Hi, the companies that build welding lines for car plants keep asking us for a floor-standing six-axis robot arm for spot welding, delivered with the gun, a small camera watching the weld, and all leads and hoses fitted. They judge us on line stops and on price. Plan for 1,000 a year, at no more than about €45,000 to build, gun included and control cabinet excluded.

It has to carry 210 kg on the flange, counting everything we hang there, and reach 2,655 mm from the base's axis to the wrist centre. The three main axes need at least 80°/s and the three wrist axes 100°/s. It stands between stations, so it must turn to face any direction, a full ±180° with no dead sector. The gun must turn 300° either way without its leads winding up. Repeatability is ±0.5 mm. Complete with gun it may weigh 1,500 kg at most, because of the customers' floor plates. If the power fails, it has to stay where it is.

Some things are fixed. The tool face is ISO 9409-1-125-6-M10. The floor plates have eight M20 threads, on two centred rectangles: 464 mm fore and aft by 560 across, and 570 by 476. The welding supply is 600 V and 150 A for a fifth of the time, and the gun needs 8 l/min of cooling water, there and back. The motors run on 200 V three-phase from the cabinet. Expect spatter, grinding dust and splashed water, so IP54. Leads and hoses on a welding robot wear out, so a fitter must be able to change the stretch that wears in under an hour, with the arm still in the line.

**Design reasoning**

**What 210 kg at full reach asks**

The load weighs 210 × 9.81 = 2,060 N. The load weighs most on J2 with the lower arm 76° forward and the wrist straight out. Its lever is then 1,075 sin 76° + √(1,280² + 225²) + 235 = 2,578 mm, so the load alone asks 5.3 kN m. J3 sees 2,060 × 1.535 = 3.2 kN m. On a level floor J1 lifts nothing; it only accelerates.

1. **A plain serial arm.** A parallel rod could drive the forearm from the shoulder. It would take a 25 kg motor off the elbow, worth 25 × 9.81 × 1.04 = 0.26 kN m at J2, but a parallelogram locks before 180°. With its drive at the elbow, J3 gets 240°.

2. **Springs carry part of J2's load.** The 116 kg of motors and J3 reducer at the elbow add 1.2 kN m to the load's 5.3, which already exceeds J2's rated 6.0 before any casting is counted. A counterweight giving 6.1 kN m at 0.5 m would weigh 1,240 kg, which the 1,500 kg limit rules out. Four nested springs in a swinging barrel pull on a 255 mm crank instead. Fully forward they give 24 kN × 0.253 m = 6.1 kN m. Neighbours are wound in opposite hands so that their coils can't interlock.

3. **Iron where it is cheap, aluminium where it saves torque.** The base is cast iron; turret, lower arm, elbow and wrist housings are ductile iron. An all-aluminium arm would be lighter, but the price aim keeps aluminium to the forearm and the gear case at the wrist. The forearm's tube has 12 to 13 mm walls, and the load bends it at about 12 MPa (2.26 kN m / 182,000 mm³).

**Turning all the way round on a fixed base**

4. **J1's middle is left to the cables.** A motor on the axis would be simpler, but then the cables would wind round the outside. The motor stands 177 mm off-centre and drives a hollow reducer through 22 and 96 teeth. The cables rise through a 100 mm pipe, in a slippery liner that spreads their twist.

5. **The stop moves.** A fixed 60 mm stop against a 44 mm nose, at a radius of 333 mm, would cost 104/333 rad, or 18°. A steel bar in a pocket flips 15° either way instead. It yields at 25 × 60²/4 × 345 = 7.8 kN m, takes up an estimated 4.2 kJ in about 31° of bend, and is then replaced. J2 and J3 land on urethane pads. J4 to J6 have no hard stops and rely on the controller.

**Driving three wrist axes from behind the elbow**

6. **The wrist motors sit at the elbow.** At the wrist their 36 kg would add 36 × 9.81 × 1.3 = 0.46 kN m to J2 and J3, and J2 has none to spare. Three nested shafts run through the forearm. Sliding splines at their front ends take up its warming.

7. **Play lies ahead of the reducers.** The 0.12 mm of backlash at J6's 100 mm wheel shrinks 81 times before it reaches the flange. Cycloidal reducers with their own main bearings carry every joint; the supplier must confirm their tilting load.

| Axis | Static need, kN m | Motor × ratio, kN m, before losses | Rated, kN m | Speed at 4,000 rpm |
|---|---|---|---|---|
| J1 | none | 30 × 209 = 6.3 | 4.9 | 115°/s |
| J2 | about 6.0 after springs (estimate) | 30 × 237 = 7.1 | 6.0 | 101°/s |
| J3 | about 4.9 (estimate) | 28 × 237 = 6.6 | 5.5 | 101°/s |
| J4 | 0.48, load at flange | 12 × 162 = 1.9 | 1.45 | 148°/s |
| J5 | 0.48, load at flange | 12 × 162 = 1.9 | 1.4 | 148°/s |
| J6 | none if centred | 12 × 101 = 1.2 | 0.8 | 237°/s |

8. **Friction carries the joints.** Class 12.9 screws clamp dry faces, pilots centre them and diamond pins clock them. J2's eighteen M16 hold (12 × 0.140 + 6 × 0.108) × 103 kN × 0.15 = 36 kN m, against a peak of 17. J5's twelve M10 hold 12 × 38 kN × 0.066 m × 0.15 = 4.5 kN m, against a peak of 3.4, which nine would only just reach. J3's carrier has the least to spare, (12 × 0.102 + 6 × 0.076) × 55 kN × 0.15 = 13.9 kN m against 12, so that joint must be reworked with the stronger drive.

**Weld current and water to a turning gun**

9. **A swivel at the flange.** Leads looped round the flange would wind up over 600° of turn. A bought slip ring and rotary union pass the current, signals and water. A 10 mm laminate disc and sleeved screws insulate it from the arm.

10. **The leads.** 150 A for a fifth of the time is 150 × √0.2 = 67 A rms, carried on 35 mm² cores. Water at 8 l/min runs at 2.1 m/s in a 9 mm bore. From turret to wrist the pack lies in 56 mm conduit. It parts at a coupling on the lower arm, so the stretch over elbow and wrist changes alone.

11. **The camera** sits on an 8 mm bracket beyond the fixed electrode, which leaves the gun's throat open to the sheet.

**Making 1,000 a year**

- Housings and links: sand castings, cored where hollow, then milled. Patterns pay at this volume, and welded boxes would need fitting and stress relief every time. Walls need draft, and seats stand proud for the cutter.
- Spur gears: 16MnCr5, turned, hobbed, case-hardened, and ground in bore and flanks. Bevel gears are bought in pairs.
- Shafts: turned 42CrMo4 with ground seats. Splines need a run-out for the hob.
- Covers and brackets: laser-cut steel, folded where needed, with no press tools.
- Springs: hot-coiled, ground at the ends, peened and preset.
- Bought: motors with brakes and encoders, reducers, bearings, seals, gun, swivel, coupling, clamps and connectors.

**Assembly and service**

1. Base, cable pipe, stop bar and its cover, then J1's reducer and centre gear.
2. Turret, pipe seal, liner and J1 motor.
3. J2 reducer and motor, then the lower arm.
4. Balancer, closed beforehand in a press. A screw in its lid pushes the rod out to meet the crank pin.
5. Elbow with J3's drive, forearm with its shafts, wrist motors.
6. J4's reducer, the wrist body with its shafts built in on the bench, J5's reducer, the tilting housing, J6's reducer and the gear case, then flange, swivel and gun.
7. Harness and leads, the split clamps round them, and the covers.
8. Grease and calibration.

In service, J1 to J3 drain old grease beyond their reducers, and two hand holes reach the base's wiring.

**Check against the brief**

- 210 kg: missed at steady load, by estimate. With the load's centre at the flange, J2 is at its steady rating by estimate, and every 100 mm further out adds 0.21 kN m. The gun only starts 168 mm beyond the flange. With the load's centre an estimated 0.4 m out, J2 needs 6.0 + 0.4 × 2.06 = 6.8 kN m in the worst pose, above that rating, though not the 17 kN m peak. J3 needs 4.9 + 0.8 = 5.7 kN m, and its reducer is rated 5.5 at 60°/s but only 4.9 at 90°/s. J2 and J3 need stronger drives, sized for the load's real centre; J3's will also weigh on J2. With that centre, J4 and J5 need 2.06 × (0.235 + 0.4) = 1.3 kN m before the wrist's own weight, close to their ratings, so they must be checked for it too.
- Reach: met. 312 + 1,043 + 1,300 = 2,655 mm.
- Speed: to be tested under load. The motors turn fast enough on every axis, but 6.8 kN m on J2 at 80°/s takes 6.8 × 1.40 = 9.5 kW from a 5.5 kW motor, which it can give only in short bursts. J2's and J3's stronger drives must be sized for such power too.
- Full turn: met, ±180°.
- Gun's turn: met, ±360° against ±300°.
- Repeatability: to be tested.
- IP54: missed in the base. Its 110 × 80 mm side window is open round the pack, and the panel sockets' backs, the battery box's soldered ends and the splices lie unsealed inside. They need sealed housings; the rest is to be tested.
- Mass: estimated at 1,430 kg, of which 1,400 are the pieces with the gun and 30 the leads, hoses and grease. The stronger drives must fit in the 70 kg left; to be weighed.
- Power failure: all six motors have spring-applied brakes; holding to be tested. J2's must hold 6,800 / 237 = 29 N m at the motor, so the brakes' torque has to be specified first.
- Tool face and floor bolts: met. Six M10 on a 125 mm circle round an 80 mm pilot; eight 24 mm holes for M20 on 464 × 560 and 570 × 476 mm.
- Supplies: the motors are 200 V units; swivel and coupling are rated 600 V and 150 A; the water's pressure loss is to be tested.
- Camera: fitted; its view is to be tested.
- Changing the worn stretch in an hour: to be tested from the lower arm to the swivel, and missed elsewhere. The motor cables and the leads below the coupling flex too, but run in one length from the base and will take longer. Both need plugs on the turret, and the motor cables more on the lower arm, so that each flexing stretch changes alone; time and cost have to be worked out.
- €45,000: not costed; the bought units and castings have to be priced before release. Iron links, bought bevel gears and untooled sheet serve it; the stronger drives, J5's twelve-screw reducer, the added plugs and the base's sealed housings work against it.
- Line stops: not shown. The lives of reducers, bearings and leads have to be worked out for the customers' cycle.

Weak spots:

- At the ends of travel the conduit bends to an estimated 83 mm radius over J3 and J4, and the wrapped leads to 24 mm over J5. Both are tight for long life. The controller keeps J3 to J5 where the 600 V cores and water hoses hold their makers' least bend radius, which may cost the gun some poses. These limits are set on the first arm, before release.
- The swivel's six sleeved screws grip only 6 × 25 kN × 0.0625 m × 0.15 = 1.4 kN m, and J6's drive could peak at 2.0. The amplifier therefore caps J6's peak at 1.0 kN m, above its rated 0.8 but low enough for the swivel to hold if the laminate settles, at some cost in acceleration.
- The springs work at up to an estimated 770 MPa, before their coils' curvature is counted, so peening and presetting can't be skipped. Their fatigue life, curvature included, must be calculated before the wire sizes are released.
- The wrist body's thick disc may hold a small shrinkage void. The first castings get cut open.

The model that follows doesn't yet have the stronger drives, the added plugs or the base's sealed housings. All three hold up its release, because you asked for 210 kg, a one-hour change and IP54.

design.py (build123d, millimetres) builds the pieces and their assembly, and ends with product, the parts list, where each made piece names the folder of its shop programs. Its other words: bodies: what moves as one, the first standing still; joins: how the copies of a body hold; joints: a tree, each at 0 in the pose drawn; stops: copies that meet at the end of a range; loops: pins that close a linkage; couples: gears, screws, belts and cables; followers: pushed along until they touch; springs: their two ends; order: each copy with the way it comes from, and how far; show: about six seconds of the product at work; stands: false if it is held, hung or bolted down; mounted: what a wall, door or bench holds; pushed: stays until it is moved on; yearly: how many are made in a year; spec: the ratings, loads, sizes and flows of such a product; drives: what moves each axis; tools: tool points with their payload; harnesses: wires and cables with their ends, holds and runs, cut to length; tolerances: datums, sizes and fits that matter, by piece. Part 1 of 5:

FILE: design.py
"""Six-axis spot-welding arm, 210 kg payload and 2,655 mm reach, with spring balancer, dress pack and servo gun."""

import math
from dataclasses import dataclass, replace
from functools import cache

from build123d import *


X, Y, Z = Vector(1, 0, 0), Vector(0, 1, 0), Vector(0, 0, 1)
CUT = Mode.SUBTRACT
PITCH = {4: 0.7, 5: 0.8, 6: 1, 8: 1.25, 10: 1.5, 12: 1.75, 16: 2, 20: 2.5, 30: 2}
CLEARANCE = {4: 4.5, 5: 5.5, 6: 6.6, 8: 9, 10: 11, 12: 13.5, 16: 17.5, 20: 24}
HEAD = {4: (7, 3), 5: (8.5, 4), 6: (10, 5), 8: (13, 6), 10: (16, 8), 12: (18, 10), 16: (24, 14), 20: (30, 17)}  # ISO 4762: head, key
DRILL_POINT = 140
LEAD_IN = 0.5
PRESS, SNUG = 0.02, 0.012  # a hub's bore is ground this much under size, and a shaft's seat this much over
BUSH_PRESS, SEAL_PRESS = 0.04, 0.3  # over size on the outside, as sold
BUSH_BORE = 0.06  # over size as sold (E7); pressed in, a bush closes to H8
MILLED_PLAY = 0.08  # in the forearm's pilot, which is beyond the boring head and too soft to grind
DOWEL, DOWEL_DEPTH = (8, 24), 13
# Beside a pilot or a round dowel, the second pin is a diamond pin. It is pressed in with its lands across the line between the two,
# so it clocks the piece and leaves their distance free
DIAMOND_PLAY, DIAMOND_LAND, DIAMOND_NECK = 0.01, 1, 1  # the shank is p6 and the head g6, with a grinding relief between them
DIAMOND_WAIST, DIAMOND_HEAD = 0.7, DOWEL[1] / 2  # the waist in diameters
PULL_DOWEL = (8, 50, 5, 8)  # a diamond pin too, with its thread and that thread's length: it is drawn before the tilt housing comes off
ZERO_MARK = (3, 1)  # width and depth of the marks that line up at an axis's zero
TOOLING_HOLE, TOOLING_RECESS = 6.8, 6  # holds a casting down while it is milled


# ---------------------------------------------------------------- kinds of feature


def facing(at, way, across=None):
    """A place whose z points along way."""
    return Plane(origin=at, z_dir=way, x_dir=across or (Y if abs(way.X) > 0.9 else X)).location


def polar(radius, angle, centre=(0, 0)):
    return centre[0] + radius * math.cos(math.radians(angle)), centre[1] + radius * math.sin(math.radians(angle))


def circle_of(count, radius, start=0):
    return tuple(polar(radius, start + 360 * k / count) for k in range(count))


def clusters(*rows):
    """Three groups of bolts, one on each post of a reducer's carrier; a row is (radius, count, step angle)."""
    return tuple(polar(r, post + step * (k - (n - 1) / 2)) for post in (90, 210, 330) for r, n, step in rows for k in range(n))


def corners(x0, x1, y0, y1, *radius):
    return tuple((x, y, *radius) for x, y in ((x0, y0), (x1, y0), (x1, y1), (x0, y1)))


def centred(length, width, *radius):
    return corners(-length / 2, length / 2, -width / 2, width / 2, *radius)


def flipped(place):
    return place * Rot(180, 0, 0)


def radial(spot, centre=(0, 0)):
    """A place at a spot, whose x points away from the centre."""
    return facing(spot, Z, Vector(spot) - Vector(centre))


@dataclass(frozen=True)
class Holes:
    """Holes that go into a face. thread, tapped: size and length of a thread; sink: (diameter, height) of a counterbore above the face."""

    face: Location
    spots: tuple
    d: float
    depth: float
    blind: bool = False
    thread: int = 0
    tapped: float = 0
    sink: tuple = ()
    reamed: bool = False


def tapped_holes(face, spots, size, length, through=False):
    pitch = PITCH[size]
    depth = length if through else length + math.ceil(3 * pitch)
    return Holes(face, spots, round(size - pitch + 0.01, 1), depth, not through, size, length)


@dataclass(frozen=True)
class Bolts:
    """Cap screws that draw a piece of thickness grip onto a face."""

    face: Location
    spots: tuple
    size: int
    length: int
    grip: float

    def on(self, place):
        return replace(self, face=place * self.face)

    def seen_from(self, place):
        return self.on(place.inverse())

    def clear(self, sink=0, depth=0):
        seat = (HEAD[self.size][0] + 2, sink) if sink else ()
        return Holes(self.face * Pos(0, 0, self.grip), self.spots, CLEARANCE[self.size], depth or self.grip, sink=seat)

    def tapped(self, through=0):
        length = through or math.ceil(self.length - self.grip + 1.5 * PITCH[self.size])
        return tapped_holes(self.face, self.spots, self.size, length, bool(through))

    def heads(self):
        return [self.face * Pos(x, y, self.grip) for x, y in self.spots]


@dataclass(frozen=True)
class Seat:
    """A machined bore. floor: the opening left in its bottom; None if it runs through."""

    face: Location
    d: float
    depth: float
    floor: float | None = 0
    lead_in: bool = True


@dataclass(frozen=True)
class Turned:
    """A round piece as (diameter, length) steps from z = 0, outside and in the bore. ramps: (step, rise, length) of long lead-ins on a step's far edge."""

    outside: tuple
    bore: tuple = ()
    ramps: tuple = ()

    @property
    def length(self):
        return sum(length for _, length in self.outside)


@dataclass(frozen=True)
class Gear:
    """A spur gear: its rim, the hubs (diameter, length) before and behind it, a collar on the latter, its bore, and its keyway (width, depth)."""

    module: float
    teeth: int
    width: float
    bore: tuple
    keyway: tuple = ()
    before: tuple = ()
    behind: tuple = ()
    collar: tuple = ()
    ramps: tuple = ()

    def turned_to(self, d):
        return Turned(tuple(step for step in (self.before, (d, self.width), self.behind, self.collar) if step), self.bore, self.ramps)

    @property
    def blank(self):
        return self.turned_to(self.module * (self.teeth + 2))

    @property
    def seat(self):
        return round(min(d for d, _ in self.bore))

    @property
    def rim_z(self):
        return self.before[1] if self.before else 0


@dataclass(frozen=True)
class Spline:
    """A sliding involute spline, and the bore of its hub."""

    module: float
    teeth: int
    length: float
    bore: float

    @property
    def step(self):
        return self.module * (self.teeth + 2), self.length


@dataclass(frozen=True)
class Circlip:
    """DIN 472, for a bore of diameter d; its groove is (diameter, width)."""

    d: float
    thickness: float
    band: float
    lug: float
    groove: tuple


@dataclass(frozen=True)
class Keyseat:
    """A round-ended parallel key on the +x side of a shaft of diameter d, its middle at z. Tubes take the low form, DIN 6885-3."""

    d: float
    z: float
    width: float
    height: float
    length: float
    depth: float


@dataclass(frozen=True)
class Sheet:
    """A sheet on z = 0. A flange (start, end, height) folds up from an edge that has the sheet on its left."""

    thickness: float
    outline: tuple
    holes: tuple = ()
    flanges: tuple = ()
    windows: tuple = ()

    @property
    def radius(self):
        return 1.25 * self.thickness


@dataclass(frozen=True)
class Motor:
    """An AC servo with brake and encoder: flange face on z = 0, shaft toward +z, sockets on +x."""

    side: float
    pilot: float
    body: float
    cap: float
    shoulder: float
    shaft: float
    key: Keyseat
    end_thread: int
    bolts: Bolts
    o_ring: float

    @property
    def bearings(self):
        return -24, 6 - self.body

    @property
    def pad(self):
        return centred(self.side, self.side, self.side / 5.5)

    @property
    def power_socket(self):
        return facing((self.side / 2 + 14, 0, 35 - self.body), X)

    @property
    def encoder_socket(self):
        return facing((self.side / 2 + 2, 0, -self.body - self.cap / 2), X)


@dataclass(frozen=True)
class Reducer:
    """A cycloidal reducer: the case's mounting face on z = 0, output toward +z. Sizes are (diameter, length).
    dowels: where one clocks the case and one the carrier. mark: the angle of the zero mark. outlet: where grease leaves through the carrier.
    
    backing: a thread through the carrier; a pin there backs the input while its mitre gear is pressed on, and a plug then shuts it"""

    flange: tuple
    pilot: tuple
    carrier: tuple
    spigot: tuple
    core: float
    case_bolts: Bolts
    output_bolts: Bolts
    ratio: float
    dowels: tuple
    mark: float
    outlet: tuple = ()
    input_bearing: tuple = ()
    backing: int = 0

    @property
    def output(self):
        return Pos(0, 0, self.carrier[1])

    @property
    def case_dowel(self):
        return radial(self.dowels[0])

    @property
    def carrier_dowel(self):
        return flipped(self.output * radial(self.dowels[1]))

    @property
    def carrier_bolts(self):
        return self.output_bolts.on(self.output)


@dataclass(frozen=True)
class Clamp:
    """A block clamp for cables that run along x; bores are (diameter, height)."""

    width: float
    height: float
    bores: tuple
    screw: int

    def bolts(self, cover=0):
        return Bolts(Pos(), ((0, 8 - self.width / 2), (0, self.width / 2 - 8)), 6, self.screw, self.height + cover)

    def pad(self, length=0):
        return centred(length or CLAMP_LENGTH + 4, self.width + 4, 6)


@dataclass(frozen=True)
class Guide:
    """A ring round a conduit that runs along x; its two bell mouths keep the conduit's bend radius."""

    d: float
    bore: float
    mouths: tuple  # length and radius, behind and in front
    foot: tuple
    bolts: Bolts
    barrel: tuple = ()  # the band's half width, and the radius of the barrel that stands out on both sides of it
    lift: float = 2

    @property
    def height(self):
        return self.d / 2 + self.lift


@dataclass(frozen=True)
class Socket:
    """A heavy-duty connector's bulkhead housing, whose screws stand span apart along y. One whose back lies in the open has a sealed shell with a gland."""

    span: float
    width: float = 43
    height: float = 28
    shell: float = 0

    @property
    def back(self):
        return flipped(Pos(0, 0, -self.shell - 22 if self.shell else -8))

    @property
    def bolts(self):
        return Bolts(Pos(), centred(32, self.span), 4, 8, 4)

    def window(self, play=0):
        return centred(35 - play, self.span - 18 - play, 3)


def meshed(angle, toward, teeth, mate_teeth):
    """How far a gear is turned to mesh with one that stands at angle and sees it in the direction toward."""
    return toward + 180 + 180 / mate_teeth + (toward - angle) * teeth / mate_teeth


def centres(a, b):
    return a.module * (a.teeth + b.teeth) / 2


def buffer_seat(striker):
    """The face that carries the buffer on which a striker lands."""
    return flipped(striker * Pos(0, 0, BUFFER[2]))


# ---------------------------------------------------------------- axes and pose
# Each link has x forward, y to the robot's left and z up, with the lower arm upright and the forearm level.

SHOULDER_X, SHOULDER_Z = SHOULDER = 312, 670
ARM_LENGTH, ELBOW_RISE, FOREARM_LENGTH, FLANGE_REACH = 1075, 225, 1280, 235
J1, J2, J3, J4, J5, J6 = 0, -15, 3, 10, 86, 0
TRAVEL = {"J1": (-180, 180), "J2": (-60, 76), "J3": (-70, 170), "J4": (-360, 360), "J5": (-125, 125), "J6": (-360, 360)}
OVERRUN = 1  # from the end of an axis's travel to its stop

BASE = Rot(0, 0, 180)
TURRET = BASE * Rot(0, 0, J1)
ARM = TURRET * Pos(SHOULDER_X, 0, SHOULDER_Z) * Rot(0, J2, 0)
ELBOW = ARM * Pos(0, 0, ARM_LENGTH) * Rot(0, -J3, 0)
FOREARM_AXIS = facing((0, 0, ELBOW_RISE), X)
FOREARM = ELBOW * FOREARM_AXIS
SHAFTS = FOREARM * Rot(0, 0, J4)
WRIST = ELBOW * Pos(FOREARM_LENGTH, 0, ELBOW_RISE) * Rot(J4, 0, 0)
TILT = WRIST * Rot(0, J5, 0)
TOOL = TILT * Rot(J6, 0, 0)

# ---------------------------------------------------------------- motors and reducers, sized like those of their class, and bearings

MAIN_MOTOR = Motor(174, 114.3, 270, 60, 12, 79, Keyseat(35, 46, 10, 8, 56, 5), 12, Bolts(Pos(), circle_of(4, 100, 45), 12, 35, 19), 122)
WRIST_MOTOR = Motor(130, 110, 180, 50, 8, 46, Keyseat(24, 27, 8, 7, 32, 4), 8, Bolts(Pos(), circle_of(4, 72.5, 45), 8, 25, 12), 116)
ELBOW_MOTOR = replace(MAIN_MOTOR, body=230, cap=50)
MOTOR_CAGE = (34.1, 56, 12)
O_RING_CORD, O_RING_GROOVE, SHAFT_OPENING = 3, (4.2, 2.4), 92

J2_REDUCER = Reducer((395, 35), (340, 95), (330, 50), (100, 6), 64, Bolts(Pos(), circle_of(20, 184, 9), 12, 55, 35),
                     Bolts(Pos(), clusters((140, 4, 15), (108, 2, 20)), 16, 70, 45), 237, (polar(184, 0), polar(140, 30)), 0, polar(140, 132))
J3_REDUCER = Reducer((325, 30), (276, 70), (266, 47), (80, 6), 64, Bolts(Pos(), circle_of(16, 151, 11.25), 12, 50, 30),
                     Bolts(Pos(), clusters((102, 4, 15), (76, 2, 20)), 12, 55, 35), 237, (polar(151, 0), polar(102, 30)), 240, polar(102, 288))
J4_REDUCER = Reducer((230, 66), (188, 10), (186, 70), (100, -5), 66, Bolts(Pos(), circle_of(12, 105, 15), 8, 80, 55),
                     Bolts(Pos(), circle_of(12, 80), 10, 35, 20), 81, (polar(105, 90), polar(80, 105)), 90, input_bearing=(80, 10))
J5_REDUCER = Reducer((212, 51), (120, 5), (168, 54), (50, 4), 48, Bolts(Pos(), circle_of(12, 96, 15), 8, 55, 42),
                     Bolts(Pos(), clusters((66, 4, 22)), 10, 40, 24), 81, (polar(96, 180), polar(66, 30)), 270, input_bearing=(75, 16), backing=30)
J6_INNER_BOLTS, J6_OUTER_BOLTS = circle_of(6, 29), circle_of(2, 60, 60) + circle_of(2, 60, 120)
J6_REDUCER = Reducer((190, 52), (100, 5), (148, 55), (32, 4), 30, Bolts(Pos(), circle_of(8, 85, 22.5), 8, 55, 42),
                     Bolts(Pos(), J6_INNER_BOLTS + J6_OUTER_BOLTS, 10, 25, 10), 81, (polar(85, 90), polar(60, 180)), 90, input_bearing=(62, 16), backing=12)
J1_RATIO = 48
CARRIER_FLOOR = 24
CARRIER_PLUG_LENGTH = 17  # DIN 906, M30 x 2
INPUT_LENGTH, INPUT_SOCKET = {"J2": 140, "J3": 107}, 64
DRAW_BOLT = Bolts(Pos(0, 0, MAIN_MOTOR.shaft), ((0, 0),), MAIN_MOTOR.end_thread, 40, 18)

BEARINGS = {"6826": (130, 165, 18), "6013": (65, 100, 18), "6010": (50, 80, 16), "6007": (35, 62, 14), "6908": (40, 62, 12), "6204": (20, 47, 14), "6004": (20, 42, 12),
            "6902": (15, 28, 7), "NKIA5902": (15, 28, 18)}
RACEWAYS = {"6826": (7, 1.8)}  # the grooves' width and depth, where a ring that slides in its seat is located by the balls
NEEDLE_BUSHES = {"HK3516": (35, 42, 16), "HK2016": (20, 26, 16)}
CIRCLIPS = {62: Circlip(62, 2, 5.5, 7.3, (65, 2.15)), 47: Circlip(47, 1.75, 4.4, 6.4, (49.5, 1.85)), 42: Circlip(42, 1.75, 4.1, 5.9, (44.5, 1.85))}

# ---------------------------------------------------------------- cable clamps and guides

CLAMP_LENGTH = 30
TRUNK_D, BRANCH_D, SLEEVE_D, DRESS_D, CONDUIT_D = 30, 20, 37, 33, 56
TRUNK_CLAMP = Clamp(68, 48, ((TRUNK_D, 24),), 60)
BRANCH_CLAMP = Clamp(58, 36, ((BRANCH_D, 18),), 45)
SLEEVE_CLAMP = Clamp(66, 48, ((SLEEVE_D, 24),), 60)
CONDUIT_CLAMP = Clamp(88, 68, ((CONDUIT_D, 34),), 80)
DRESS_CLAMP = Clamp(88, 67, ((DRESS_D, 33),), 75)
TWIN_CLAMP = Clamp(88, 113, ((SLEEVE_D, 24), (CONDUIT_D, 76)), 120)
GUIDE = Guide(124, 62, ((30, 90), (30, 90)), (104, 50), Bolts(Pos(), ((-42, 0), (42, 0)), 6, 20, 13))
FOREARM_GUIDE = Guide(124, 62, ((44, 90), (44, 90)), (128, 50), Bolts(Pos(), ((-54, 0), (54, 0)), 6, 25, 16), barrel=(20, 54))
WRIST_GUIDE = Guide(84, CONDUIT_D, ((13, 150), (13, 60)), (15, 116), Bolts(Pos(), ((0, -50), (0, 50)), 6, 16, 7), lift=12)
TRUMPET = ((CONDUIT_D / 2 + 1, 0), (CONDUIT_D / 2 + 1, 32, 90), (48, 62, 0.6), (50, 56), (37, 32, 40), (37, 0))
# The dress pack parts at a coupling under the arm's guide, so the stretch that wears is changed on its own. Each half grips its conduit.
COUPLING = (60, 76, GUIDE.height + 36)
COUPLING_BOLTS = Bolts(Pos(), ((0, -45), (0, 45)), 6, 20, 13)

# ---------------------------------------------------------------- base and J1

BASE_FRONT, BASE_REAR, BASE_NARROW, BASE_WIDE, BASE_SIDE = 315, -440, 200, 285, 195
BASE_LEFT = ((BASE_FRONT, BASE_NARROW, 34), (BASE_SIDE, BASE_NARROW, 14), (BASE_SIDE, BASE_WIDE, 34), (-BASE_SIDE, BASE_WIDE, 34),
             (-BASE_SIDE, BASE_NARROW, 14), (BASE_REAR, BASE_NARROW, 20))
BASE_PLAN = (*BASE_LEFT, *((x, -y, r) for x, y, r in reversed(BASE_LEFT)))
BASE_HEIGHT, BASE_TOP, BASE_WALL, BASE_CEILING, DRAFT = 175, 200, 18, 153, 2
BASE_CROWN = ((0, 160), (276, 160), (276, 180, 6), (240, BASE_TOP), (0, BASE_TOP))
BASE_BOSS, BASE_RIB = (376, 146), (16, 112)  # diameter or width, and underside
WALL_RIBS, WALL_RIB = ((128, BASE_WIDE), (-300, BASE_NARROW)), (30, 24, 144)  # on the left wall: where they stand; width, depth and height
FOOT, FOOT_HEIGHT = ((170, 186), (322, 186, 12), (322, 315, 40), (170, 315, 12)), 32
FLOOR_BOLTS = Bolts(Pos(), (*centred(464, 560), *centred(570, 476)), 20, 60, FOOT_HEIGHT - 2)
SIDE_WINDOW = corners(-55, 55, 40, 120, 25)  # the dress pack's way in
REAR_WINDOW = corners(-155, 155, 38, 138, 15)
HAND_HOLE, HAND_COVER_SIZE = centred(72, 84, 14), (100, 110)
HAND_HOLES = (facing((-370, BASE_NARROW + 2, 90), Y), facing((-260, -BASE_NARROW - 2, 90), -Y))  # to the sockets' backs and the earth screw, and to the trunk clamp
HAND_COVER_BOLTS = Bolts(Pos(), centred(82, 92), 6, 12, 2)
HAND_COVER = Sheet(2, centred(*HAND_COVER_SIZE, 6), (HAND_COVER_BOLTS.clear(),))
BASE_CLAMPS = {"trunk": (TRUNK_CLAMP, facing((-260, -46, 92), -Y)), "dress in": (DRESS_CLAMP, facing((0, -306, 44), Z, Y))}
TRUNK_LUG, SCREEN_EARTH_AT = corners(-40, 19, -40, 66, 6), BASE_CLAMPS["trunk"][1] * Pos(-28, 30)
J1_MARK = 100
J1_MARK_BOSS = Pos(*polar(262, J1_MARK), BASE_TOP - 2)

J1_SEAT, J1_CARRIER_D, J1_CARRIER_TOP = 194, 380, 296
J1_PILOT = 536
J1_CASE = Turned(((490, 58), (J1_PILOT - 0.04, 18)), ((J1_CARRIER_D + 0.2, 76),))
J1_CASE_Z = 204
J1_O_RINGS = {"case": 455, "carrier": 345}
J1_FACE = J1_CASE_Z + J1_CASE.length
J1_INPUT, J1_INPUT_Z = Turned(((134, 74), (176, 12), (134, 38), (130, 18)), ((116, 142),)), 230
J1_GEAR_Z = 316
J1_CARRIER_BOLTS = Bolts(Pos(0, 0, J1_SEAT), circle_of(12, 150, 15), 16, 110, 86)
J1_CASE_BOLTS = Bolts(Pos(0, 0, J1_FACE), tuple(polar(255, a) for a in (*range(30, 140, 20), 148, 166, 194, 212, 230, *range(290, 340, 20))), 12, 40, 24)
J1_BOLT_SEAT = 22  # raised, and spot-faced
J1_CARRIER_DOWEL, J1_CASE_DOWEL = Pos(150, 0, J1_SEAT), flipped(Pos(-255, 0, J1_FACE))
CENTRE_GEAR = Gear(3, 96, 24, ((134, 24),))
CENTRE_BEARING_FACE, CENTRE_BOSS_D = facing((0, 0, 354), -Z), 196
CENTRE_BEARING_PLAY = 0.03  # G6: the pinion's load stands still on the outer ring, so the turret slides over it unpressed
CENTRE_GEAR_BOLTS = Bolts(Pos(), circle_of(6, 78), 8, 35, CENTRE_GEAR.width)
J1_PINION = Gear(3, 22, 28, ((35, 78),), (10, 3.3), before=(54, 50))
PIPE_D, PIPE_BORE, PIPE_FOOT, PIPE_Z = 110, 100, 116, 170
CABLE_PIPE = Turned(((PIPE_FOOT + 4 * PRESS, J1_SEAT - PIPE_Z), (PIPE_D + 1, 180), (PIPE_D, 30)), ((PIPE_BORE, 234),), ((2, 2.7, 10),))
# The bundles slip round in an acetal liner, so J1's twist spreads over their whole free length. Its bell mouth lies on the pipe's rim
LINER_BORE, LINER_BELL, LINER_NOSE = 92, 15, 2.5
PIPE_LINER = Turned(((PIPE_BORE + 0.1, CABLE_PIPE.length), (LINER_BORE + 2 * LINER_BELL + 4, LINER_BELL)))
PIPE_SEAL, PIPE_SEAL_FACE, PIPE_BOSS_D = (PIPE_D, 130, 12), Pos(0, 0, 392), 146  # goes in from above, once the turret is on

# J1's stop: the turret's nose throws a dog over onto one flank or the other of a milled pocket in the base's front, which leaves a whole turn free.
# In an overrun the dog bends over the pocket's edge at 7.8 kN m, 78 kN on the nose, and is then replaced.
# 31 degrees of bend, 12 of J1, take up the 4.2 kJ of full load and speed; the nose keeps its hold to 40
DOG_REACH, DOG_WIDTH, DOG_THICKNESS, DOG_LEAN = 258, 60, 25, 15
DOG_PIN = (20, 45, 10, 18)  # ISO 8735, with its thread and that thread's length; it is shut in between its blind hole and the cover
FORK_AT = facing((333, 0, 45), X)
FORK, FORK_HEIGHT, FORK_GAP = corners(-130, 130, -39, 105, 12), 44, 26
HEEL_PLAY, PIN_BOSS = 0.3, (50, 40)  # under a blow the dog's heel seats in the pocket and relieves the pin
FORK_FACE, FORK_FLOOR = FORK_AT * Pos(0, 0, FORK_GAP / 2), FORK_AT * Pos(0, 0, -FORK_GAP / 2)
FORK_APEX = (0, -DOG_WIDTH / 2 / math.sin(math.radians(DOG_LEAN)))
FORK_POCKET = ((*FORK_APEX, DOG_WIDTH / 2), polar(250, 90 - DOG_LEAN, FORK_APEX), polar(250, 90 + DOG_LEAN, FORK_APEX))
DOG_AT = FORK_AT * Rot(0, 0, DOG_LEAN) * Pos(0, 0, -DOG_THICKNESS / 2)
STOP_DOG = Sheet(DOG_THICKNESS, tuple((x, y, DOG_WIDTH / 2 if y < 0 else 3) for x, y in corners(-DOG_WIDTH / 2, DOG_WIDTH / 2, -DOG_WIDTH / 2, DOG_REACH)),
                 (Holes(Pos(0, 0, DOG_THICKNESS), ((0, 0),), DOG_PIN[0] + 0.25, DOG_THICKNESS),))
STOP_COVER_BOLTS = Bolts(Pos(), corners(-106, 106, -16, 82), 8, 20, 6)
STOP_COVER = Sheet(6, corners(-126, 126, -35, 101, 8), (STOP_COVER_BOLTS.clear(),))
STOP_NOSE = ((-264, 66), (-318, 22, 30), (-354, 22, 6), (-354, -22, 6), (-318, -22, 30), (-264, -66))

PANEL_AT = facing((BASE_REAR - 4, 0, 88), -X, -Y)
PANEL_SIZE = (360, 140)
PANEL_BOLTS = Bolts(Pos(), (*centred(336, 116), (0, -60), (0, 60)), 6, 16, 4)
SOCKET, WELD_SOCKET = Socket(130), Socket(103, shell=46)  # heavy-duty housings, sizes 24 B and 16 B
PANEL_SOCKETS = {name: Pos(75, y, PANEL_BOLTS.grip) * Rot(0, 0, 90) for name, y in (("power", -29), ("signal", 29))}
BATTERY_AT, BATTERY_BOX = Pos(-62, 0, PANEL_BOLTS.grip), (86, 86, 72)
BATTERY_BOLTS = Bolts(Pos(), centred(102, 70), 4, 8, 4)
EARTH_AT, EARTH_LUG = facing((-356, 140, 104), Y), corners(-14, 14, -56, 14, 6)
EARTH_BOLT = Bolts(Pos(), ((0, 0),), 6, 12, 2)
LOCK_WASHER = (6.4, 11, 12)  # DIN 6798 A: bore, outside, and the teeth that bite through the paint
CONNECTOR_PANEL = Sheet(4, centred(*PANEL_SIZE, 8),
                        (PANEL_BOLTS.clear(), BATTERY_BOLTS.on(BATTERY_AT).tapped(4), *(SOCKET.bolts.on(at).tapped(4) for at in PANEL_SOCKETS.values())),
                        windows=((BATTERY_AT, centred(88, 88, 4)), *((at, SOCKET.window()) for at in PANEL_SOCKETS.values())))

SERVICE_AT = facing((-380, -BASE_NARROW - 4, 105), -Y)
SERVICE_BOLTS = Bolts(Pos(), centred(60, 70), 10, 20, 6)
SERVICE_END, SERVICE_TOP = -178, 165
SERVICE_FACE = facing((SERVICE_END - 13.5, 0, 74), -X, Z)
WELD_SOCKET_AT = SERVICE_FACE * Pos(0, 14, 0)
HOSE_PORTS = Holes(SERVICE_FACE, ((-18, 138), (26, 138), (4, 98)), 16.5, 6)
SERVICE_BRACKET = Sheet(6, ((SERVICE_END, -55), (48, -55, 8), (48, 55, 8), (SERVICE_END + 14, 66, 6), (SERVICE_END + 14, SERVICE_TOP), (SERVICE_END, SERVICE_TOP)),
                        (SERVICE_BOLTS.clear(), WELD_SOCKET.bolts.on(WELD_SOCKET_AT).tapped(6), HOSE_PORTS),
                        (((SERVICE_END, SERVICE_TOP), (SERVICE_END, -55), 126),), ((WELD_SOCKET_AT, WELD_SOCKET.window()),))

HOOP_AT = facing((-362, 20, BASE_HEIGHT + 4), -X, -Y)
HOOP_BOLTS = Bolts(facing((0, 0, 52), Y), ((-65, 0), (65, 0)), 8, 20, 6)
HOOP = Sheet(6, corners(-100, 100, 13.5, 112), (HOOP_BOLTS.clear(),), (((-100, 13.5), (100, 13.5), 66), ((100, 112), (-100, 112), 38)),
             ((Pos(0, 0, 6), corners(-68, 68, 34, 92, 8)),))

# ---------------------------------------------------------------- balancer

CRANK, CRANK_DIP, BALANCER_SPAN, BALANCER_Y = 255, 2, 688, 150
TRUNNION = polar(BALANCER_SPAN, 180 + CRANK_DIP, SHOULDER)
CRANK_PIN = polar(CRANK, 180 + CRANK_DIP)
POSED_PIN = polar(CRANK, 180 + CRANK_DIP - J2, SHOULDER)
ROD_OUT = math.dist(TRUNNION, POSED_PIN)
BALANCER = TURRET * facing((TRUNNION[0], BALANCER_Y, TRUNNION[1]), Vector(POSED_PIN[0] - TRUNNION[0], 0, POSED_PIN[1] - TRUNNION[1]), Y)
BARREL_D, BARREL_BORE, BARREL_REAR, BARREL_FLOOR, BARREL_FRONT = 280, 244, -150, 280, 298
BARREL_STEPS = ((270, 242), (256, 286))  # diameter, and where it starts
NOSE_D, NOSE_END, TRUNNION_BOSS = 156, 345, (56, 144)
PIN_D, PIN_CAP = 40, (84, 10)
TRUNNION_BUSH, ROD_BUSH, EYE_BUSH = (PIN_D, 44, 12), (50, 60, 50), (PIN_D, 50, 48)
# A trunnion bush stops on its flange, which is also the barrel's side stop. Bush and pin end 2 short of the seat's floor, and that is 8 thick
BUSH_FLANGE, TRUNNION_PLAY = (53, 2), 0.2
PISTON_BORE = (248, 290)
LID_THICKNESS, LID_SPIGOT, LID_BOSS = 30, (PISTON_BORE[0], 3), (170, 6)
JACK_THREAD, BREATHER_HEAD = 12, (17, 5)  # in the lid: a screw there pushes the rod out to meet the crank pin, and a breather then closes it
LID_BOLTS = Bolts(facing((0, 0, BARREL_REAR), -Z), circle_of(8, 130, 22.5), 6, 25, 14)
EYE_WIDTH, EYE_HEIGHT, EYE_SHANK, ROD_THREAD = 48, 90, 82, 30
# Outside, wire, active coils and hand; neighbours are wound against each other
# Together 66 N/mm: 8 kN with the arm upright, 24 kN and 30 mm from solid fully forward. They take 2,100 N m off J2 at 30 degrees, 3,500 at 45 and 6,100 at 76.
SPRINGS = {"Outer spring": (236, 19, 5.2, "right"), "Middle spring": (190, 16, 6.6, "left"), "Inner spring": (151, 13, 8.6, "right"), "Core spring": (119, 10.5, 11, "left")}
SPRING_STEP = 5  # each spring has a seat of its own, round a step of the piston and in a step of the barrel's floor
WEAR_BAND, PISTON_RIM, PISTON_LAND = (243, PISTON_BORE[0] - 0.1, 9.7), 18, (PISTON_BORE[0] - 2, 4.1)
PISTON = Turned((PISTON_LAND, (WEAR_BAND[0], PISTON_RIM - 2 * PISTON_LAND[1]), PISTON_LAND, *((d - 2 * wire - 2, SPRING_STEP) for d, wire, *_ in SPRINGS.values())))
PISTON_VENTS = Holes(Pos(0, 0, PISTON.length), circle_of(10, 36.5), 16, PISTON.length)  # 2,010 mm2 for the air that it sweeps; two take the pin spanner
ROD = Turned(((ROD_THREAD, PISTON.length - 5), (26, 5), (ROD_BUSH[0] - 0.06, 458), (26, 5), (ROD_THREAD, 30)))
PISTON_Z = ROD_OUT - EYE_SHANK - ROD.length + 35
SPRING_Z = PISTON_Z + PISTON_RIM
SPRING_FITTED, SPRING_FREE = round(BARREL_FLOOR - SPRING_Z, 2), 530
SPRING_AT = {name: BALANCER * Pos(0, 0, BARREL_FLOOR - SPRING_FITTED + k * SPRING_STEP) for k, name in enumerate(SPRINGS)}
PIN_BOLTS = Bolts(Pos(), circle_of(4, 32, 45), 6, 16, 4)

# ---------------------------------------------------------------- turret and J2

DECK, DECK_UNDER, DRUM_R, DRUM_BORE, SKIRT_R, SKIRT_Z, FLANGE_TOP = 388, 362, 236, 436, 284, 258, 300
INNER_CHEEK_Y, OUTER_CHEEK_Y, CHEEK_THICKNESS, TRUNNION_R = -28, 300, 28, 58
SHOULDER_R, SHOULDER_RIGHT, SHOULDER_LEFT, PEDESTAL_WALL = 212, -80, 46, 36
TRAY = ((-190, 100), (110, 100), (110, 250, 14), (156, 266, 10), (156, 364, 12), (104, 364, 12), (70, 326, 20), (-190, 326, 20))
OUTER_CHEEK = ((20, DECK_UNDER - 2, 12), (20, 545, 25), (-340, 690, 12), (-410, 610, 12), (-315, 440, 60), (-205, DECK_UNDER - 2, 30))
INNER_CHEEK = ((150, DECK - 20), (150, 775), (250, 850), (236, 884, 12), (-40, 742, 150), (-385, 702, 12), (-415, 612, 12), (-300, 440, 60), (-215, DECK - 20))
CHEEK_ARCH = corners(-78, 76, DECK - 40, 670, 45)  # lets the cables out of the pipe
PEDESTAL = ((84, FLANGE_TOP - 20), (252, FLANGE_TOP - 20), (292, 370, 80), (440, 470, 120), (590, 515, 32), (560, 600, 32), (400, 760), (230, 850), (84, 765, 40))
PEDESTAL_POCKET = ((104, 392, 10), (238, 392, 10), (238, 342, 8), (260, 342, 8), (278, 385, 60), (432, 489, 120), (562, 528, 12), (546, 586, 12), (104, 586, 10))
# The pedestal takes J1's torque both ways, so a wall on its right ties the pocket's flanges to the deck and the drum, round two windows for the core
PEDESTAL_SKIN = 22
PEDESTAL_WINDOWS = (((124, 398, 36), (232, 398, 36), (232, 476, 36), (180, 490, 60), (124, 550, 24)), ((440, 494, 14), (558, 530, 10), (544, 583, 10), (502, 583)))
J1_MOTOR_SPOT = polar(centres(CENTRE_GEAR, J1_PINION), -110)
J1_MOTOR_AT = facing((*J1_MOTOR_SPOT, 404), -Z, -X)
J1_ROTOR_AT = Pos(*J1_MOTOR_SPOT, 404) * Rot(0, 0, meshed(0, -110, CENTRE_GEAR.teeth, J1_PINION.teeth)) * Rot(180, 0, 0)
J2_REDUCER_Y = 50
J2_CASE_AT = facing((SHOULDER_X, J2_REDUCER_Y, SHOULDER_Z), Y)
J2_MOTOR_AT = facing((SHOULDER_X, SHOULDER_RIGHT - 4, SHOULDER_Z), Y, -Z)
TRUNNION_REACH = 190  # from the balancer's axis to each pin's cap
TRUNNION_FACES = tuple(facing((TRUNNION[0], BALANCER_Y + way * TRUNNION_REACH, TRUNNION[1]), Y * way) for way in (1, -1))
TRUNNION_LENGTH = TRUNNION_REACH - TRUNNION_BOSS[1] - BUSH_FLANGE[1] - TRUNNION_PLAY
THRUST_FACES, THRUST_PAD = tuple(flipped(face * Pos(0, 0, -TRUNNION_LENGTH)) for face in TRUNNION_FACES), (58, 6)
TRUNNION_PIN = Turned((PIN_CAP, (PIN_D - 0.04, TRUNNION_REACH - TRUNNION_BOSS[1] + TRUNNION_BUSH[2] - BUSH_FLANGE[1])))

# The stops of J2 and J3: faces of the lower arm land square on urethane pads, which cast lugs back
BUFFER, STOP_LUG = (70, 50, 20), (88, 60)
STOP_LUG_BACKS = (30, 8)  # corner radii; the rear lug's is wide, so that it doesn't notch the pedestal's front edge
BUFFER_BOLTS = Bolts(Pos(), ((-22, 0), (22, 0)), 6, 16, 5)
J2_STRIKERS = (Rot(0, -CRANK_DIP, 0) * facing((-230.7, 106, -64), Vector(-70, 0, -157), Vector(157, 0, -70)), facing((170, 129, 185), X, Z))
J3_STRIKERS = (facing((144, 205, -150), X, Z), facing((-128, 205, -165), -X, -Z))  # from the elbow's axis
J2_BUFFERS = tuple(buffer_seat(Pos(SHOULDER_X, 0, SHOULDER_Z) * Rot(0, end + past, 0) * face) for face, end, past in zip(J2_STRIKERS, TRAVEL["J2"], (-OVERRUN, OVERRUN)))
J3_BUFFERS = tuple(buffer_seat(Rot(0, end + past, 0) * face) for face, end, past in zip(J3_STRIKERS, TRAVEL["J3"], (-OVERRUN, OVERRUN)))

GUARD_AT = facing((0, SHOULDER_RIGHT - 4, 0), -Y)
GUARD_BOLTS = Bolts(Pos(), ((104, 735), (104, 600), (-205, 690), (-205, 640)), 8, 20, 6)
GUARD_CLAMPS = {"arch front": facing((36, 812, GUARD_BOLTS.grip), Z, Y), "arch rear": facing((-322, 722, GUARD_BOLTS.grip), Z, -Y)}
GUARD = Sheet(6, ((86, 582, 6), (122, 582, 6), (122, 752, 6), (86, 790), (86, 846), (-16, 846), (-16, 826), (-26, 826), (-26, 833), (-220, 833), (-220, 826), (-230, 826),
                  (-230, 846), (-288, 846), (-288, 744, 6), (-370, 744, 6), (-370, 702, 6), (-290, 702, 6), (-226, 622, 6),
                  (-184, 622, 6), (-184, 770, 10), (50, 770, 10), (86, 735, 10)),
              (GUARD_BOLTS.clear(), *(TWIN_CLAMP.bolts().on(at).tapped(6) for at in GUARD_CLAMPS.values())), (((-26, 833), (-220, 833), 44),))
TURRET_CLAMPS = {
    "branch": (BRANCH_CLAMP, facing((-5, INNER_CHEEK_Y - 3, 752), -Y, Z)),
    "foot rear": (CONDUIT_CLAMP, facing((-DRUM_R - 22, 0, 357), -X, Y)),
    "foot side": (CONDUIT_CLAMP, facing((-165, OUTER_CHEEK_Y + CHEEK_THICKNESS + 3, 410), Y)),
    "deck": (SLEEVE_CLAMP, facing((-54, 262, DECK + 3), Z)),
    "loop foot": (TWIN_CLAMP, facing((134, 315, DECK + 3), Z)),
}
LIFTING_PAD, LIFTING_PAD_SIZE = facing((-125, OUTER_CHEEK_Y + CHEEK_THICKNESS + 6, 510), Y), (130, 64, 16)
SHOULDER_PAD, SHOULDER_PAD_SIZE = facing((88, J2_REDUCER_Y, 750), Y), (62, 30, 12)
# The ribs reach out under the tray to the outer cheek, which takes half of the balancer's pull
DRUM_RIB, DRUM_RIB_WIDTH = ((DRUM_R - 6, FLANGE_TOP - 4), (SKIRT_R - 14, FLANGE_TOP - 4), (OUTER_CHEEK_Y + 20, DECK_UNDER + 4), (DRUM_R - 6, DECK_UNDER + 4)), 16
DRUM_RIB_ANGLES = (80, 100, 120)
FLANGE_TAB, FLANGE_TAB_ANGLE = corners(SKIRT_R - 14, 303, -22, 22, 6), 32

# ---------------------------------------------------------------- lower arm

J2_CARRIER_AT = facing((0, J2_REDUCER_Y, 0), Y)
J3_REDUCER_Y = 125
J3_CARRIER_AT = facing((0, J3_REDUCER_Y, ARM_LENGTH), Y)
SHOULDER_HUB, ELBOW_HUB = (410, 126, 178, 52, 22), (286, 76, 124, 40, 16)  # diameter, height, pockets' outer and inner radius, rib
ARM_ROWS = (  # z, rear x, front x, inner y, outer y
    (70, -176, 176, 108, 216), (160, -152, 166, 110, 222), (250, -132, 161, 124, 266), (340, -125, 160, 150, 308),
    (430, -124, 160, 172, 320), (520, -124, 160, 180, 320), (610, -124, 160, 181, 320), (700, -124, 160, 181, 320),
    (790, -124, 157, 181, 320), (875, -124, 144, 181, 300), (960, -125, 130, 180, 232), (1050, -128, 128, 179, 220))
ARM_WALL, ARM_CORNER = 14, 0.22  # the corners take this share of the beam's depth
ARM_HOLLOW = (156, 926)
EAR_R, EARS = 52, ((104, 20), (176, 44))  # inner y, thickness
CRANK_FACE = facing((CRANK_PIN[0], 228, CRANK_PIN[1]), Y)
CRANK_PIN_SHAPE = Turned((PIN_CAP, (PIN_D - 0.04, 123)))
ARM_PAD_Y = 324
ARM_WINDOW, ARM_WINDOW_SPOT = (76, 126, 33), (40, 730)  # width, height, corner; x, z
GROMMET_WALL, GROMMET_LIP, GROMMET_BEAD = 3, 6, 1.2
GROMMET_AT = tuple(facing((ARM_WINDOW_SPOT[0], y, ARM_WINDOW_SPOT[1]), way) for y, way in zip(ARM_ROWS[7][3:], (-Y, Y)))
ARM_VENT = (0, 420, 60)  # x, z and diameter of the core's print on the inner side
ARM_CLAMPS = {
    "loop head": (TWIN_CLAMP, facing((22, ARM_PAD_Y, 340), Y, Z)),
    "arm low": (SLEEVE_CLAMP, facing((36, ARM_PAD_Y, 470), Y, Z)),
    "arm high": (SLEEVE_CLAMP, facing((36, ARM_PAD_Y, 590), Y, Z)),
}
ARM_EARTH_AT = facing((104, ARM_PAD_Y, 710), Y)
ARM_BOSSES = tapped_holes(facing((0, ARM_PAD_Y, 0), Y, Z), ((345, 136), (614, 136)), 8, 10)
ARM_COVER_AT = facing((36, ARM_PAD_Y + SLEEVE_CLAMP.height + 2, 0), -Y, Z)
ARM_COVER, ARM_CAP = (Sheet(2, corners(low, high, -38, 38), (SLEEVE_CLAMP.bolts(2).on(ARM_CLAMPS[clamp][1]).seen_from(ARM_COVER_AT).clear(depth=2),),
                            (((low, -38), (high, -38), 48), ((high, 38), (low, 38), 48))) for clamp, low, high in (("arm low", 435, 571), ("arm high", 574, 645)))
DRESS_PLATE_AT = facing((0, ARM_PAD_Y, 0), Y, Z)
DRESS_PLATE_BOLTS = Bolts(Pos(), ((660, -45), (730, -30), (800, -45)), 8, 20, 6)
ARM_GUIDE_AT, COUPLING_BACK = Pos(868, -140, 6) * Rot(0, 0, -12), 84
COUPLING_AT = {"socket": ARM_GUIDE_AT * Rot(0, 0, 180) * Pos(COUPLING_BACK + COUPLING[0], 0), "plug": ARM_GUIDE_AT * Pos(-COUPLING_BACK, 0)}
DRESS_PLATE = Sheet(6, ((635, -95, 10), (690, -165, 20), (900, -208, 12), (925, -112, 12), (820, -12, 20), (635, -12, 10)),
                    (DRESS_PLATE_BOLTS.clear(), *(COUPLING_BOLTS.on(at).tapped(6) for at in COUPLING_AT.values()), GUIDE.bolts.on(ARM_GUIDE_AT).tapped(6)))

# ---------------------------------------------------------------- elbow housing, wrist motors and their gears

J3_CASE_AT = facing((0, J3_REDUCER_Y, 0), Y)
ELBOW_R, ELBOW_RIGHT, ELBOW_LEFT = 185, 25, 121
J3_MOTOR_AT = facing((0, ELBOW_RIGHT - 4, 0), Y, -X)
MOTOR_FACE, ROOT_FACE = 140, 170
MOTOR_WALL = ((-142, -150, 80), (10, -150, 60), (156, -25, 50), (156, 122, 50), (10, 150, 120), (-142, 150, 80))
ELBOW_LUG, ELBOW_LUG_THICKNESS = ((100, 130), (228, 130, 20), (238, 40, 40), (208, -100, 30), (80, -160)), 24
ELBOW_ROOM = ((-163, -163, 163), (142, -163, 137), (142, 163, 10), (-163, 163, 163))
MOTOR_BOX = ((-152, -172, 80), (30, -200, 40), (121, -100, 20), (121, -62, 10), (164, -40, 20), (164, 132, 46), (10, 158, 120), (-152, 158, 46))  # walls round the wrist motors
MOTOR_BOX_X, MOTOR_POCKET = 96, ((-132, -139, 28), (12, -139, 28), (12, -27, 50), (150, -27, 28), (150, 117, 28), (12, 139, 100), (-132, 139, 28))
MOTOR_POCKET_FILLET = 12  # the forearm's moment passes from the motors' wall into the drum here
STOP_RIB, STOP_RIB_Y = ((226, 158, 16), (ROOT_FACE - 5, 158, 6), (ROOT_FACE - 5, 226, 8)), (110, 234)  # its outline between the two buffers
WHEEL_Z = {"J4": 226, "J5": 194, "J6": 172}  # their rims, along the forearm
# The next shaft's bearing sits in the wheel, behind a circlip. Its outer ring turns under a load that stands still, so it is pressed in (M6)
WHEEL_CLIPS = {"J4": CIRCLIPS[62], "J5": CIRCLIPS[42]}
WHEELS = {  # their press fits hold three times the peak torque or more, and the keys only clock them
    "J4": Gear(2, 60, 18, ((62 - SNUG, 2.85), WHEEL_CLIPS["J4"].groove, (62 - SNUG, 14), (50 - PRESS, 22)), (6, 1.8), before=(78, 5), behind=(70, 16.5), collar=(59, 1.5)),
    "J5": Gear(2, 60, 20, ((42 - SNUG, 2.15), WHEEL_CLIPS["J5"].groove, (42 - SNUG, 12), (35 - PRESS, 20)), (6, 1.8), before=(56, 4), behind=(44, 12)),
    "J6": Gear(2, 50, 16, ((20 - PRESS, 22),), (6, 1.8), behind=(28, 6)),
}
PINIONS = {
    "J4": Gear(2, 30, 20, ((24, 97),), (8, 3.3), before=(42, 77)),
    "J5": Gear(2, 30, 22, ((24, 67),), (8, 3.3), before=(42, 45)),
    "J6": Gear(2, 40, 18, ((24, 41),), (8, 3.3), before=(42, 23)),
}
PINION_SCREW = {"J1": 40, "J4": 80, "J5": 55, "J6": 25}
MOTOR_ANGLE = {"J4": 132, "J5": 30, "J6": 228}
MOTOR_SPOT = {j: Pos(*polar(centres(WHEELS[j], PINIONS[j]), a), MOTOR_FACE) for j, a in MOTOR_ANGLE.items()}
WRIST_MOTOR_AT = {j: FOREARM_AXIS * MOTOR_SPOT[j] * Rot(0, 0, turn) for j, turn in (("J4", 180), ("J5", 90), ("J6", 180))}
WRIST_ROTOR_AT = {j: FOREARM * MOTOR_SPOT[j] * Rot(0, 0, meshed(J4, a, WHEELS[j].teeth, PINIONS[j].teeth)) for j, a in MOTOR_ANGLE.items()}
END_WASHERS = {12: (13, 44, 4), 8: (9, 32, 3), 6: (6.4, 18, 2)}
ELBOW_CLAMPS = {
    "elbow left": (SLEEVE_CLAMP, FOREARM_AXIS * facing((167, 40, 152), X, Z)),
    "elbow right": (SLEEVE_CLAMP, FOREARM_AXIS * facing((-155, 0, 152), -X, -Z)),
}

# ---------------------------------------------------------------- forearm and its three shafts; z runs along it from the elbow

TIP_FACE = 985
ROOT_FLANGE, ROOT_FILLET, POT_INSET, POT_WALL, POT_FLOOR, POT_END = 20, 12, 25, 13, 272, 292
FOREARM_SKIN = ((0, 280), (88, 280), (84, 335), (76, 420, 300), (72, 858, 60), (104, 900, 20), (104, 942, 4), (115, 948, 3), (115, TIP_FACE), (0, TIP_FACE))
FOREARM_ROOM = ((0, 296), (72, 296, 8), (63, 420, 300), (60, 861, 60), (93, 904, 12), (93, 928, 8), (0, 928))
J4_SEAL, J4_SEAL_FACE, J4_SEAL_PASSAGE = (55, 80, 10), Pos(0, 0, 942), 66  # in the wall that shuts the J4 reducer's grease room
J4_GREASE_ROOM = ((0, 0), (88, 0, 6), (88, 50), (0, 50))
ROOT_BOLTS = Bolts(Pos(0, 0, ROOT_FACE), ((-130, -52), (-130, 0), (-130, 52), (-60, 138), (20, 136), (78, 125), (144, 40), (100, -57), (28, -119), (-60, -138)), 10, 40, 25)
SEAT_SCALLOP = (66, 21)  # diameter and offset of the room in the root's fillet for the cutter that faces a screw's seat
PINION_ROOM = (max(PINIONS["J6"].blank.outside)[0] + 10, 24)  # milled into the pot's wall, 5 clear of the J6 pinion
PINION_ROOM_AT = flipped(MOTOR_SPOT["J6"] * Pos(0, 0, ROOT_FACE - MOTOR_FACE))
ROOT_DOWELS, WASHER = ((64, -88), (-84, 135)), (10.5, 20, 2)  # ISO 7089, M10
SHAFT_BEARING_Z, SHAFT_BOSS_D, SHAFT_PASSAGE = 262, 112, 72
RETAINER_BOLTS = Bolts(facing((0, 0, SHAFT_BEARING_Z), -Z), circle_of(3, 47, 60), 6, 16, 2)
FOREARM_GUIDE_AT = Rot(0, 0, 75) * facing((88, 0, 380), X, Z)
FOREARM_BOSS = facing((0, 90, 705), Y)
J4_CASE_AT = Pos(0, 0, TIP_FACE)

# Each tube is located at the elbow, runs in a needle bush in the next at its front end, and slides in a spline there as the forearm warms.
# The ends stand out one beyond the other, so that the wrist finds one spline at a time
SHAFT_GAP = 1.5  # from a tube's rear end to the next shaft's bearing
SHAFT_Z = {"J4": WHEEL_Z["J4"] + BEARINGS["6007"][2] + SHAFT_GAP, "J5": WHEEL_Z["J5"] + BEARINGS["6004"][2] + SHAFT_GAP, "J6": WHEEL_Z["J6"]}
SPLINES = {"J4": Spline(1.25, 40, 30, 47.6), "J5": Spline(0.8, 41, 26, 31.4), "J6": Spline(0.8, 16, 20, 12)}
J4_SHAFT = Turned(((50 + PRESS, 38 - SHAFT_GAP), (56, 644), (J4_SEAL[0], 48), (46.5, 10), SPLINES["J4"].step), ((41, 754 - SHAFT_GAP), (42, 16)), ((2, 1.25, 5), (4, 1.5, 2)))
J5_SHAFT = Turned(((35 + SNUG, 34 - SHAFT_GAP), (38, 745), (35, 66), (30.4, 8), SPLINES["J5"].step), ((25, 863 - SHAFT_GAP), (26, 16)), ((4, 1.5, 3),))
J6_SHAFT = Turned(((20 + SNUG, 34), (22, 856), (20, 50)), ((12, 914), (15, 4), (SPLINES["J6"].bore, 22)), ((2, 1, 3),))
SHAFT_KEYS = {"J4": (Keyseat(50, 10, 6, 4, 16, 2.5),), "J5": (Keyseat(35, 9.5, 6, 4, 16, 2.5),), "J6": (Keyseat(20, 11, 6, 4, 16, 2.5),)}

# ---------------------------------------------------------------- wrist

WRIST_FACE = TIP_FACE + J4_REDUCER.carrier[1] - FOREARM_LENGTH
NECK_R, NECK_BORE, WRIST_BOLT_SEAT = 52, 88, 19
NECK = ((0, WRIST_FACE), (97, WRIST_FACE), (97, WRIST_FACE + 17, 3), (66, WRIST_FACE + 17, 3), (NECK_R, -160, 80), (NECK_R, 44, 36), (0, 44))
NECK_ROOM = ((0, -170), (NECK_BORE / 2, -170), (NECK_BORE / 2, -10), (0, -10))
J4_CARRIER_AT = facing((TIP_FACE - FOREARM_LENGTH, 0, 0), X)
J5_CASE_AT = facing((0, -62, 0), -Y, -X)
WRIST_DISC, HEAD_D, HEAD_LEFT, HEAD_BORE = (216, 17), 106, 30, 90
WRIST_LUG = facing((WRIST_FACE + 8.5, 118, 0), Y)
CARTRIDGE = Turned(((100, 13), (86 + 3 * PRESS, 42), (78, 116.5)), ((62, 20), (56, 139.5), (62, 12)))
CARTRIDGE_X = WRIST_FACE - 5
# The needle bearing takes no tighter seats than k5 and M6. The one in the quill's nose is ground to size, and the mitre gear's press closes it to M6
NEEDLE_SEAT = 0.005
QUILL = Turned(((40 + SNUG, 12), (46, 139.5), (40 + SNUG, 39.5)), ((SPLINES["J5"].bore, 28), (35.5, 4), (SPLINES["J5"].bore, 30), (28 - SNUG, 7), (24, 102.5), (28, 19.5)))
QUILL_X, QUILL_BEARING_X = -222, -70.5
QUILL_KEYS = (Keyseat(40, 178.5, 12, 6, 22, 3.9),)
STUB = Turned((SPLINES["J6"].step, (10.5, 8), (15 + SNUG, 7), (19, 102.5), (15 + NEEDLE_SEAT, 36.5)))
STUB_X, STUB_BEARING_X = -188, (-160, -50.5)
STUB_KEYS = (Keyseat(15, 166, 5, 5, 14, 3),)
SPLINE_TEETH = {"J4 shaft": (SPLINES["J4"], J4_SHAFT.length - SPLINES["J4"].length), "J5 shaft": (SPLINES["J5"], J5_SHAFT.length - SPLINES["J5"].length),
                "Stub shaft": (SPLINES["J6"], 0)}
SPLINE_HUBS = {"Quill": (SPLINES["J5"], 0, QUILL.bore[0][1]), "J6 shaft": (SPLINES["J6"], J6_SHAFT.length - J6_SHAFT.bore[-1][1], J6_SHAFT.bore[-1][1])}
LARGE_MITRE, SMALL_MITRE = (3, 26, 13, 40, 31, 56, 52, (12, 2.4)), (2, 20, 8, 15, 14, 31, 20, (5, 2.3))  # module, teeth, face, bore, front, back, hub, keyway
SHIMS = {40: (40.1, 50, 2.5), 15: (15.1, 21, 1.5)}  # DIN 988, behind the mitre gears; picked by thickness to set each mesh
# A cross gear slides on over its key, and a screw in the shaft's end draws its hub against the bearing's inner ring: no force passes through the balls
CROSS_D, CROSS_HUB, CROSS_RECESS = 20, (30, 28), (34, 10)
CROSS_GEAR, CROSS_GEAR_Y = Gear(2, 56, 16, (CROSS_RECESS, (CROSS_D, 34)), (6, 1.8), behind=CROSS_HUB, ramps=((1, 1, 2),)), 126
PULLER_HOLES = Holes(flipped(Pos()), circle_of(2, 34, 90), 12, CROSS_GEAR.width)
CROSS_X = centres(CROSS_GEAR, CROSS_GEAR)
CROSS_SHAFT, CROSS_Y = Turned(((15 + SNUG, 18.5), (CROSS_D + SNUG, 15.5), (25, 20), (CROSS_D + SNUG, 13.5), (CROSS_D - SNUG, 34))), 14
CROSS_KEYS = (Keyseat(15, 8.5, 5, 5, 14, 3), Keyseat(CROSS_D, 85, 6, 4, 28, 2.5))
CROSS_BOLT = Bolts(Pos(0, 0, CROSS_GEAR_Y - CROSS_RECESS[1]), ((0, 0),), 8, 20, END_WASHERS[8][2])
CROSS_BEARING_Y, CROSS_BOSS_D, CROSS_PASSAGE = (34, 68), 70, 44
CIRCLIP_GROOVE = CIRCLIPS[47].groove
CIRCLIP_Y = CROSS_BEARING_Y[1] + BEARINGS["6204"][2]
WRIST_SEAL = (CROSS_HUB[0], 47, 7)  # shuts the wrist body's grease room, on top of the circlip, and runs on the gear's hardened hub
CROSS_ANGLE = 180 / SMALL_MITRE[1]
SECOND_ANGLE = meshed(CROSS_ANGLE, 180, CROSS_GEAR.teeth, CROSS_GEAR.teeth)
CROSS_AT = (WRIST * facing((0, 0, 0), Y, -X) * Rot(0, 0, CROSS_ANGLE), TILT * facing((CROSS_X, 0, 0), Y, -X) * Rot(0, 0, SECOND_ANGLE + J5))
J5_INPUT_AT = WRIST * facing((0, 0, 0), -Y, -X) * Rot(0, 0, 180 / LARGE_MITRE[1])
J6_INPUT_AT = TILT * facing((CROSS_X, 0, 0), X) * Rot(0, 0, CROSS_ANGLE + 180 - SECOND_ANGLE - J5)

J5_CARRIER_AT = J5_CASE_AT * Rot(0, 0, 30)
TILT_CHEEK, TILT_CHEEK_Y = (204, 42), -116
TILT_FACE, TILT_FLANGE, TILT_LEFT, TILT_RIGHT = 152, 18, 97, -38
TILT_NOSE = ((TILT_FACE - 2, -54), (TILT_FACE - 2, 54), (110, 54, 10), (64, 0, 33), (110, -54, 10))
TILT_BRIDGE = ((44, -156), (TILT_FACE - 2, -156, 40), (TILT_FACE - 2, 54), (121, 54, 12), (121, -26, 40), (92, -50, 20), (92, -118, 16), (44, -118))
TILT_BRIDGE_R, TILT_BRIDGE_HALF = 112, 76  # it wraps round the J5 reducer and backs the J6 flange
J6_CASE_AT = facing((TILT_FACE, 0, 0), X)
CASE_AT = facing((0, TILT_LEFT, 0), Y)
CASE_R, CASE_ROOM_R, CASE_FLOOR, CASE_HEIGHT = 73, 61, 11, 32
CASE_OUTLINE = corners(-CASE_R, CROSS_X + CASE_R, -CASE_R, CASE_R, CASE_R)
CASE_BOLTS = Bolts(Pos(), tuple((x, way * y) for x, y in ((91, 22), (114, 42), (142, 20)) for way in (-1, 1)), 6, 16, 5)
CASE_DOWELS = ((138, -45), (138, 45))
# The gear case is the tilt housing's second cheek: its collar runs on the wrist body's boss in a ball bearing, behind a lip seal
CROSS_SEAL = (*BEARINGS["6013"][:2], 10)
JOURNAL, JOURNAL_LEAD = (BEARINGS["6013"][0], 31), 1.5  # finish-milled, as no grinding wheel passes the flange
CASE_COLLAR, COLLAR_BORE = (124, 34), 90
COLLAR_SEAT = Seat(flipped(Pos(0, 0, -CASE_COLLAR[1])), CROSS_SEAL[1], CROSS_SEAL[2] + 1 + BEARINGS["6013"][2], COLLAR_BORE - 4)
COVER_AT = CASE_AT * Pos(0, 0, CASE_HEIGHT)
COVER_BOLTS = Bolts(Pos(), (*(polar(67, a) for a in (90, 150, 210, 270)), *(polar(67, a, (CROSS_X, 0)) for a in (-90, -30, 30, 90))), 5, 16, 6)
WRIST_CLAMP_AT = Pos(130, 0, COVER_BOLTS.grip)
WRIST_CLAMP_BOLTS = DRESS_CLAMP.bolts(2)
WRIST_BOX_AT = COVER_AT * Pos(105, 0, COVER_BOLTS.grip + WRIST_CLAMP_BOLTS.grip) * Rot(180, 0, 0)
WRIST_BOX = Sheet(2, centred(150, 148), (WRIST_CLAMP_BOLTS.on(COVER_AT * WRIST_CLAMP_AT).seen_from(WRIST_BOX_AT).clear(depth=2),),
                  (((-75, -74), (75, -74), 72), ((75, 74), (-75, 74), 72)))
TORQUE_BOLTS = Bolts(Pos(), ((259, -14), (259, 14)), 6, 16, 6)
GEAR_COVER = Sheet(6, ((-CASE_R, -CASE_R, CASE_R - 1), (CROSS_X + 45, -CASE_R, 70), (CROSS_X + 72, -26, 10), (270, -26, 5), (270, 26, 5), (CROSS_X + 72, 26, 10),
                       (CROSS_X + 45, CASE_R, 70), (-CASE_R, CASE_R, CASE_R - 1)),
                   (COVER_BOLTS.clear(), TORQUE_BOLTS.clear(), WRIST_CLAMP_BOLTS.on(WRIST_CLAMP_AT).tapped(6)))

# ---------------------------------------------------------------- flange (ISO 9409-1-125-6-M10), swivel, gun and camera

TOOL_FLANGE = Turned(((160, 28),), ((32, 10), (80, 18)))
TOOL_AXIS = TOOL * facing((0, 0, 0), X)
FLANGE_Z = FLANGE_REACH - TOOL_FLANGE.length
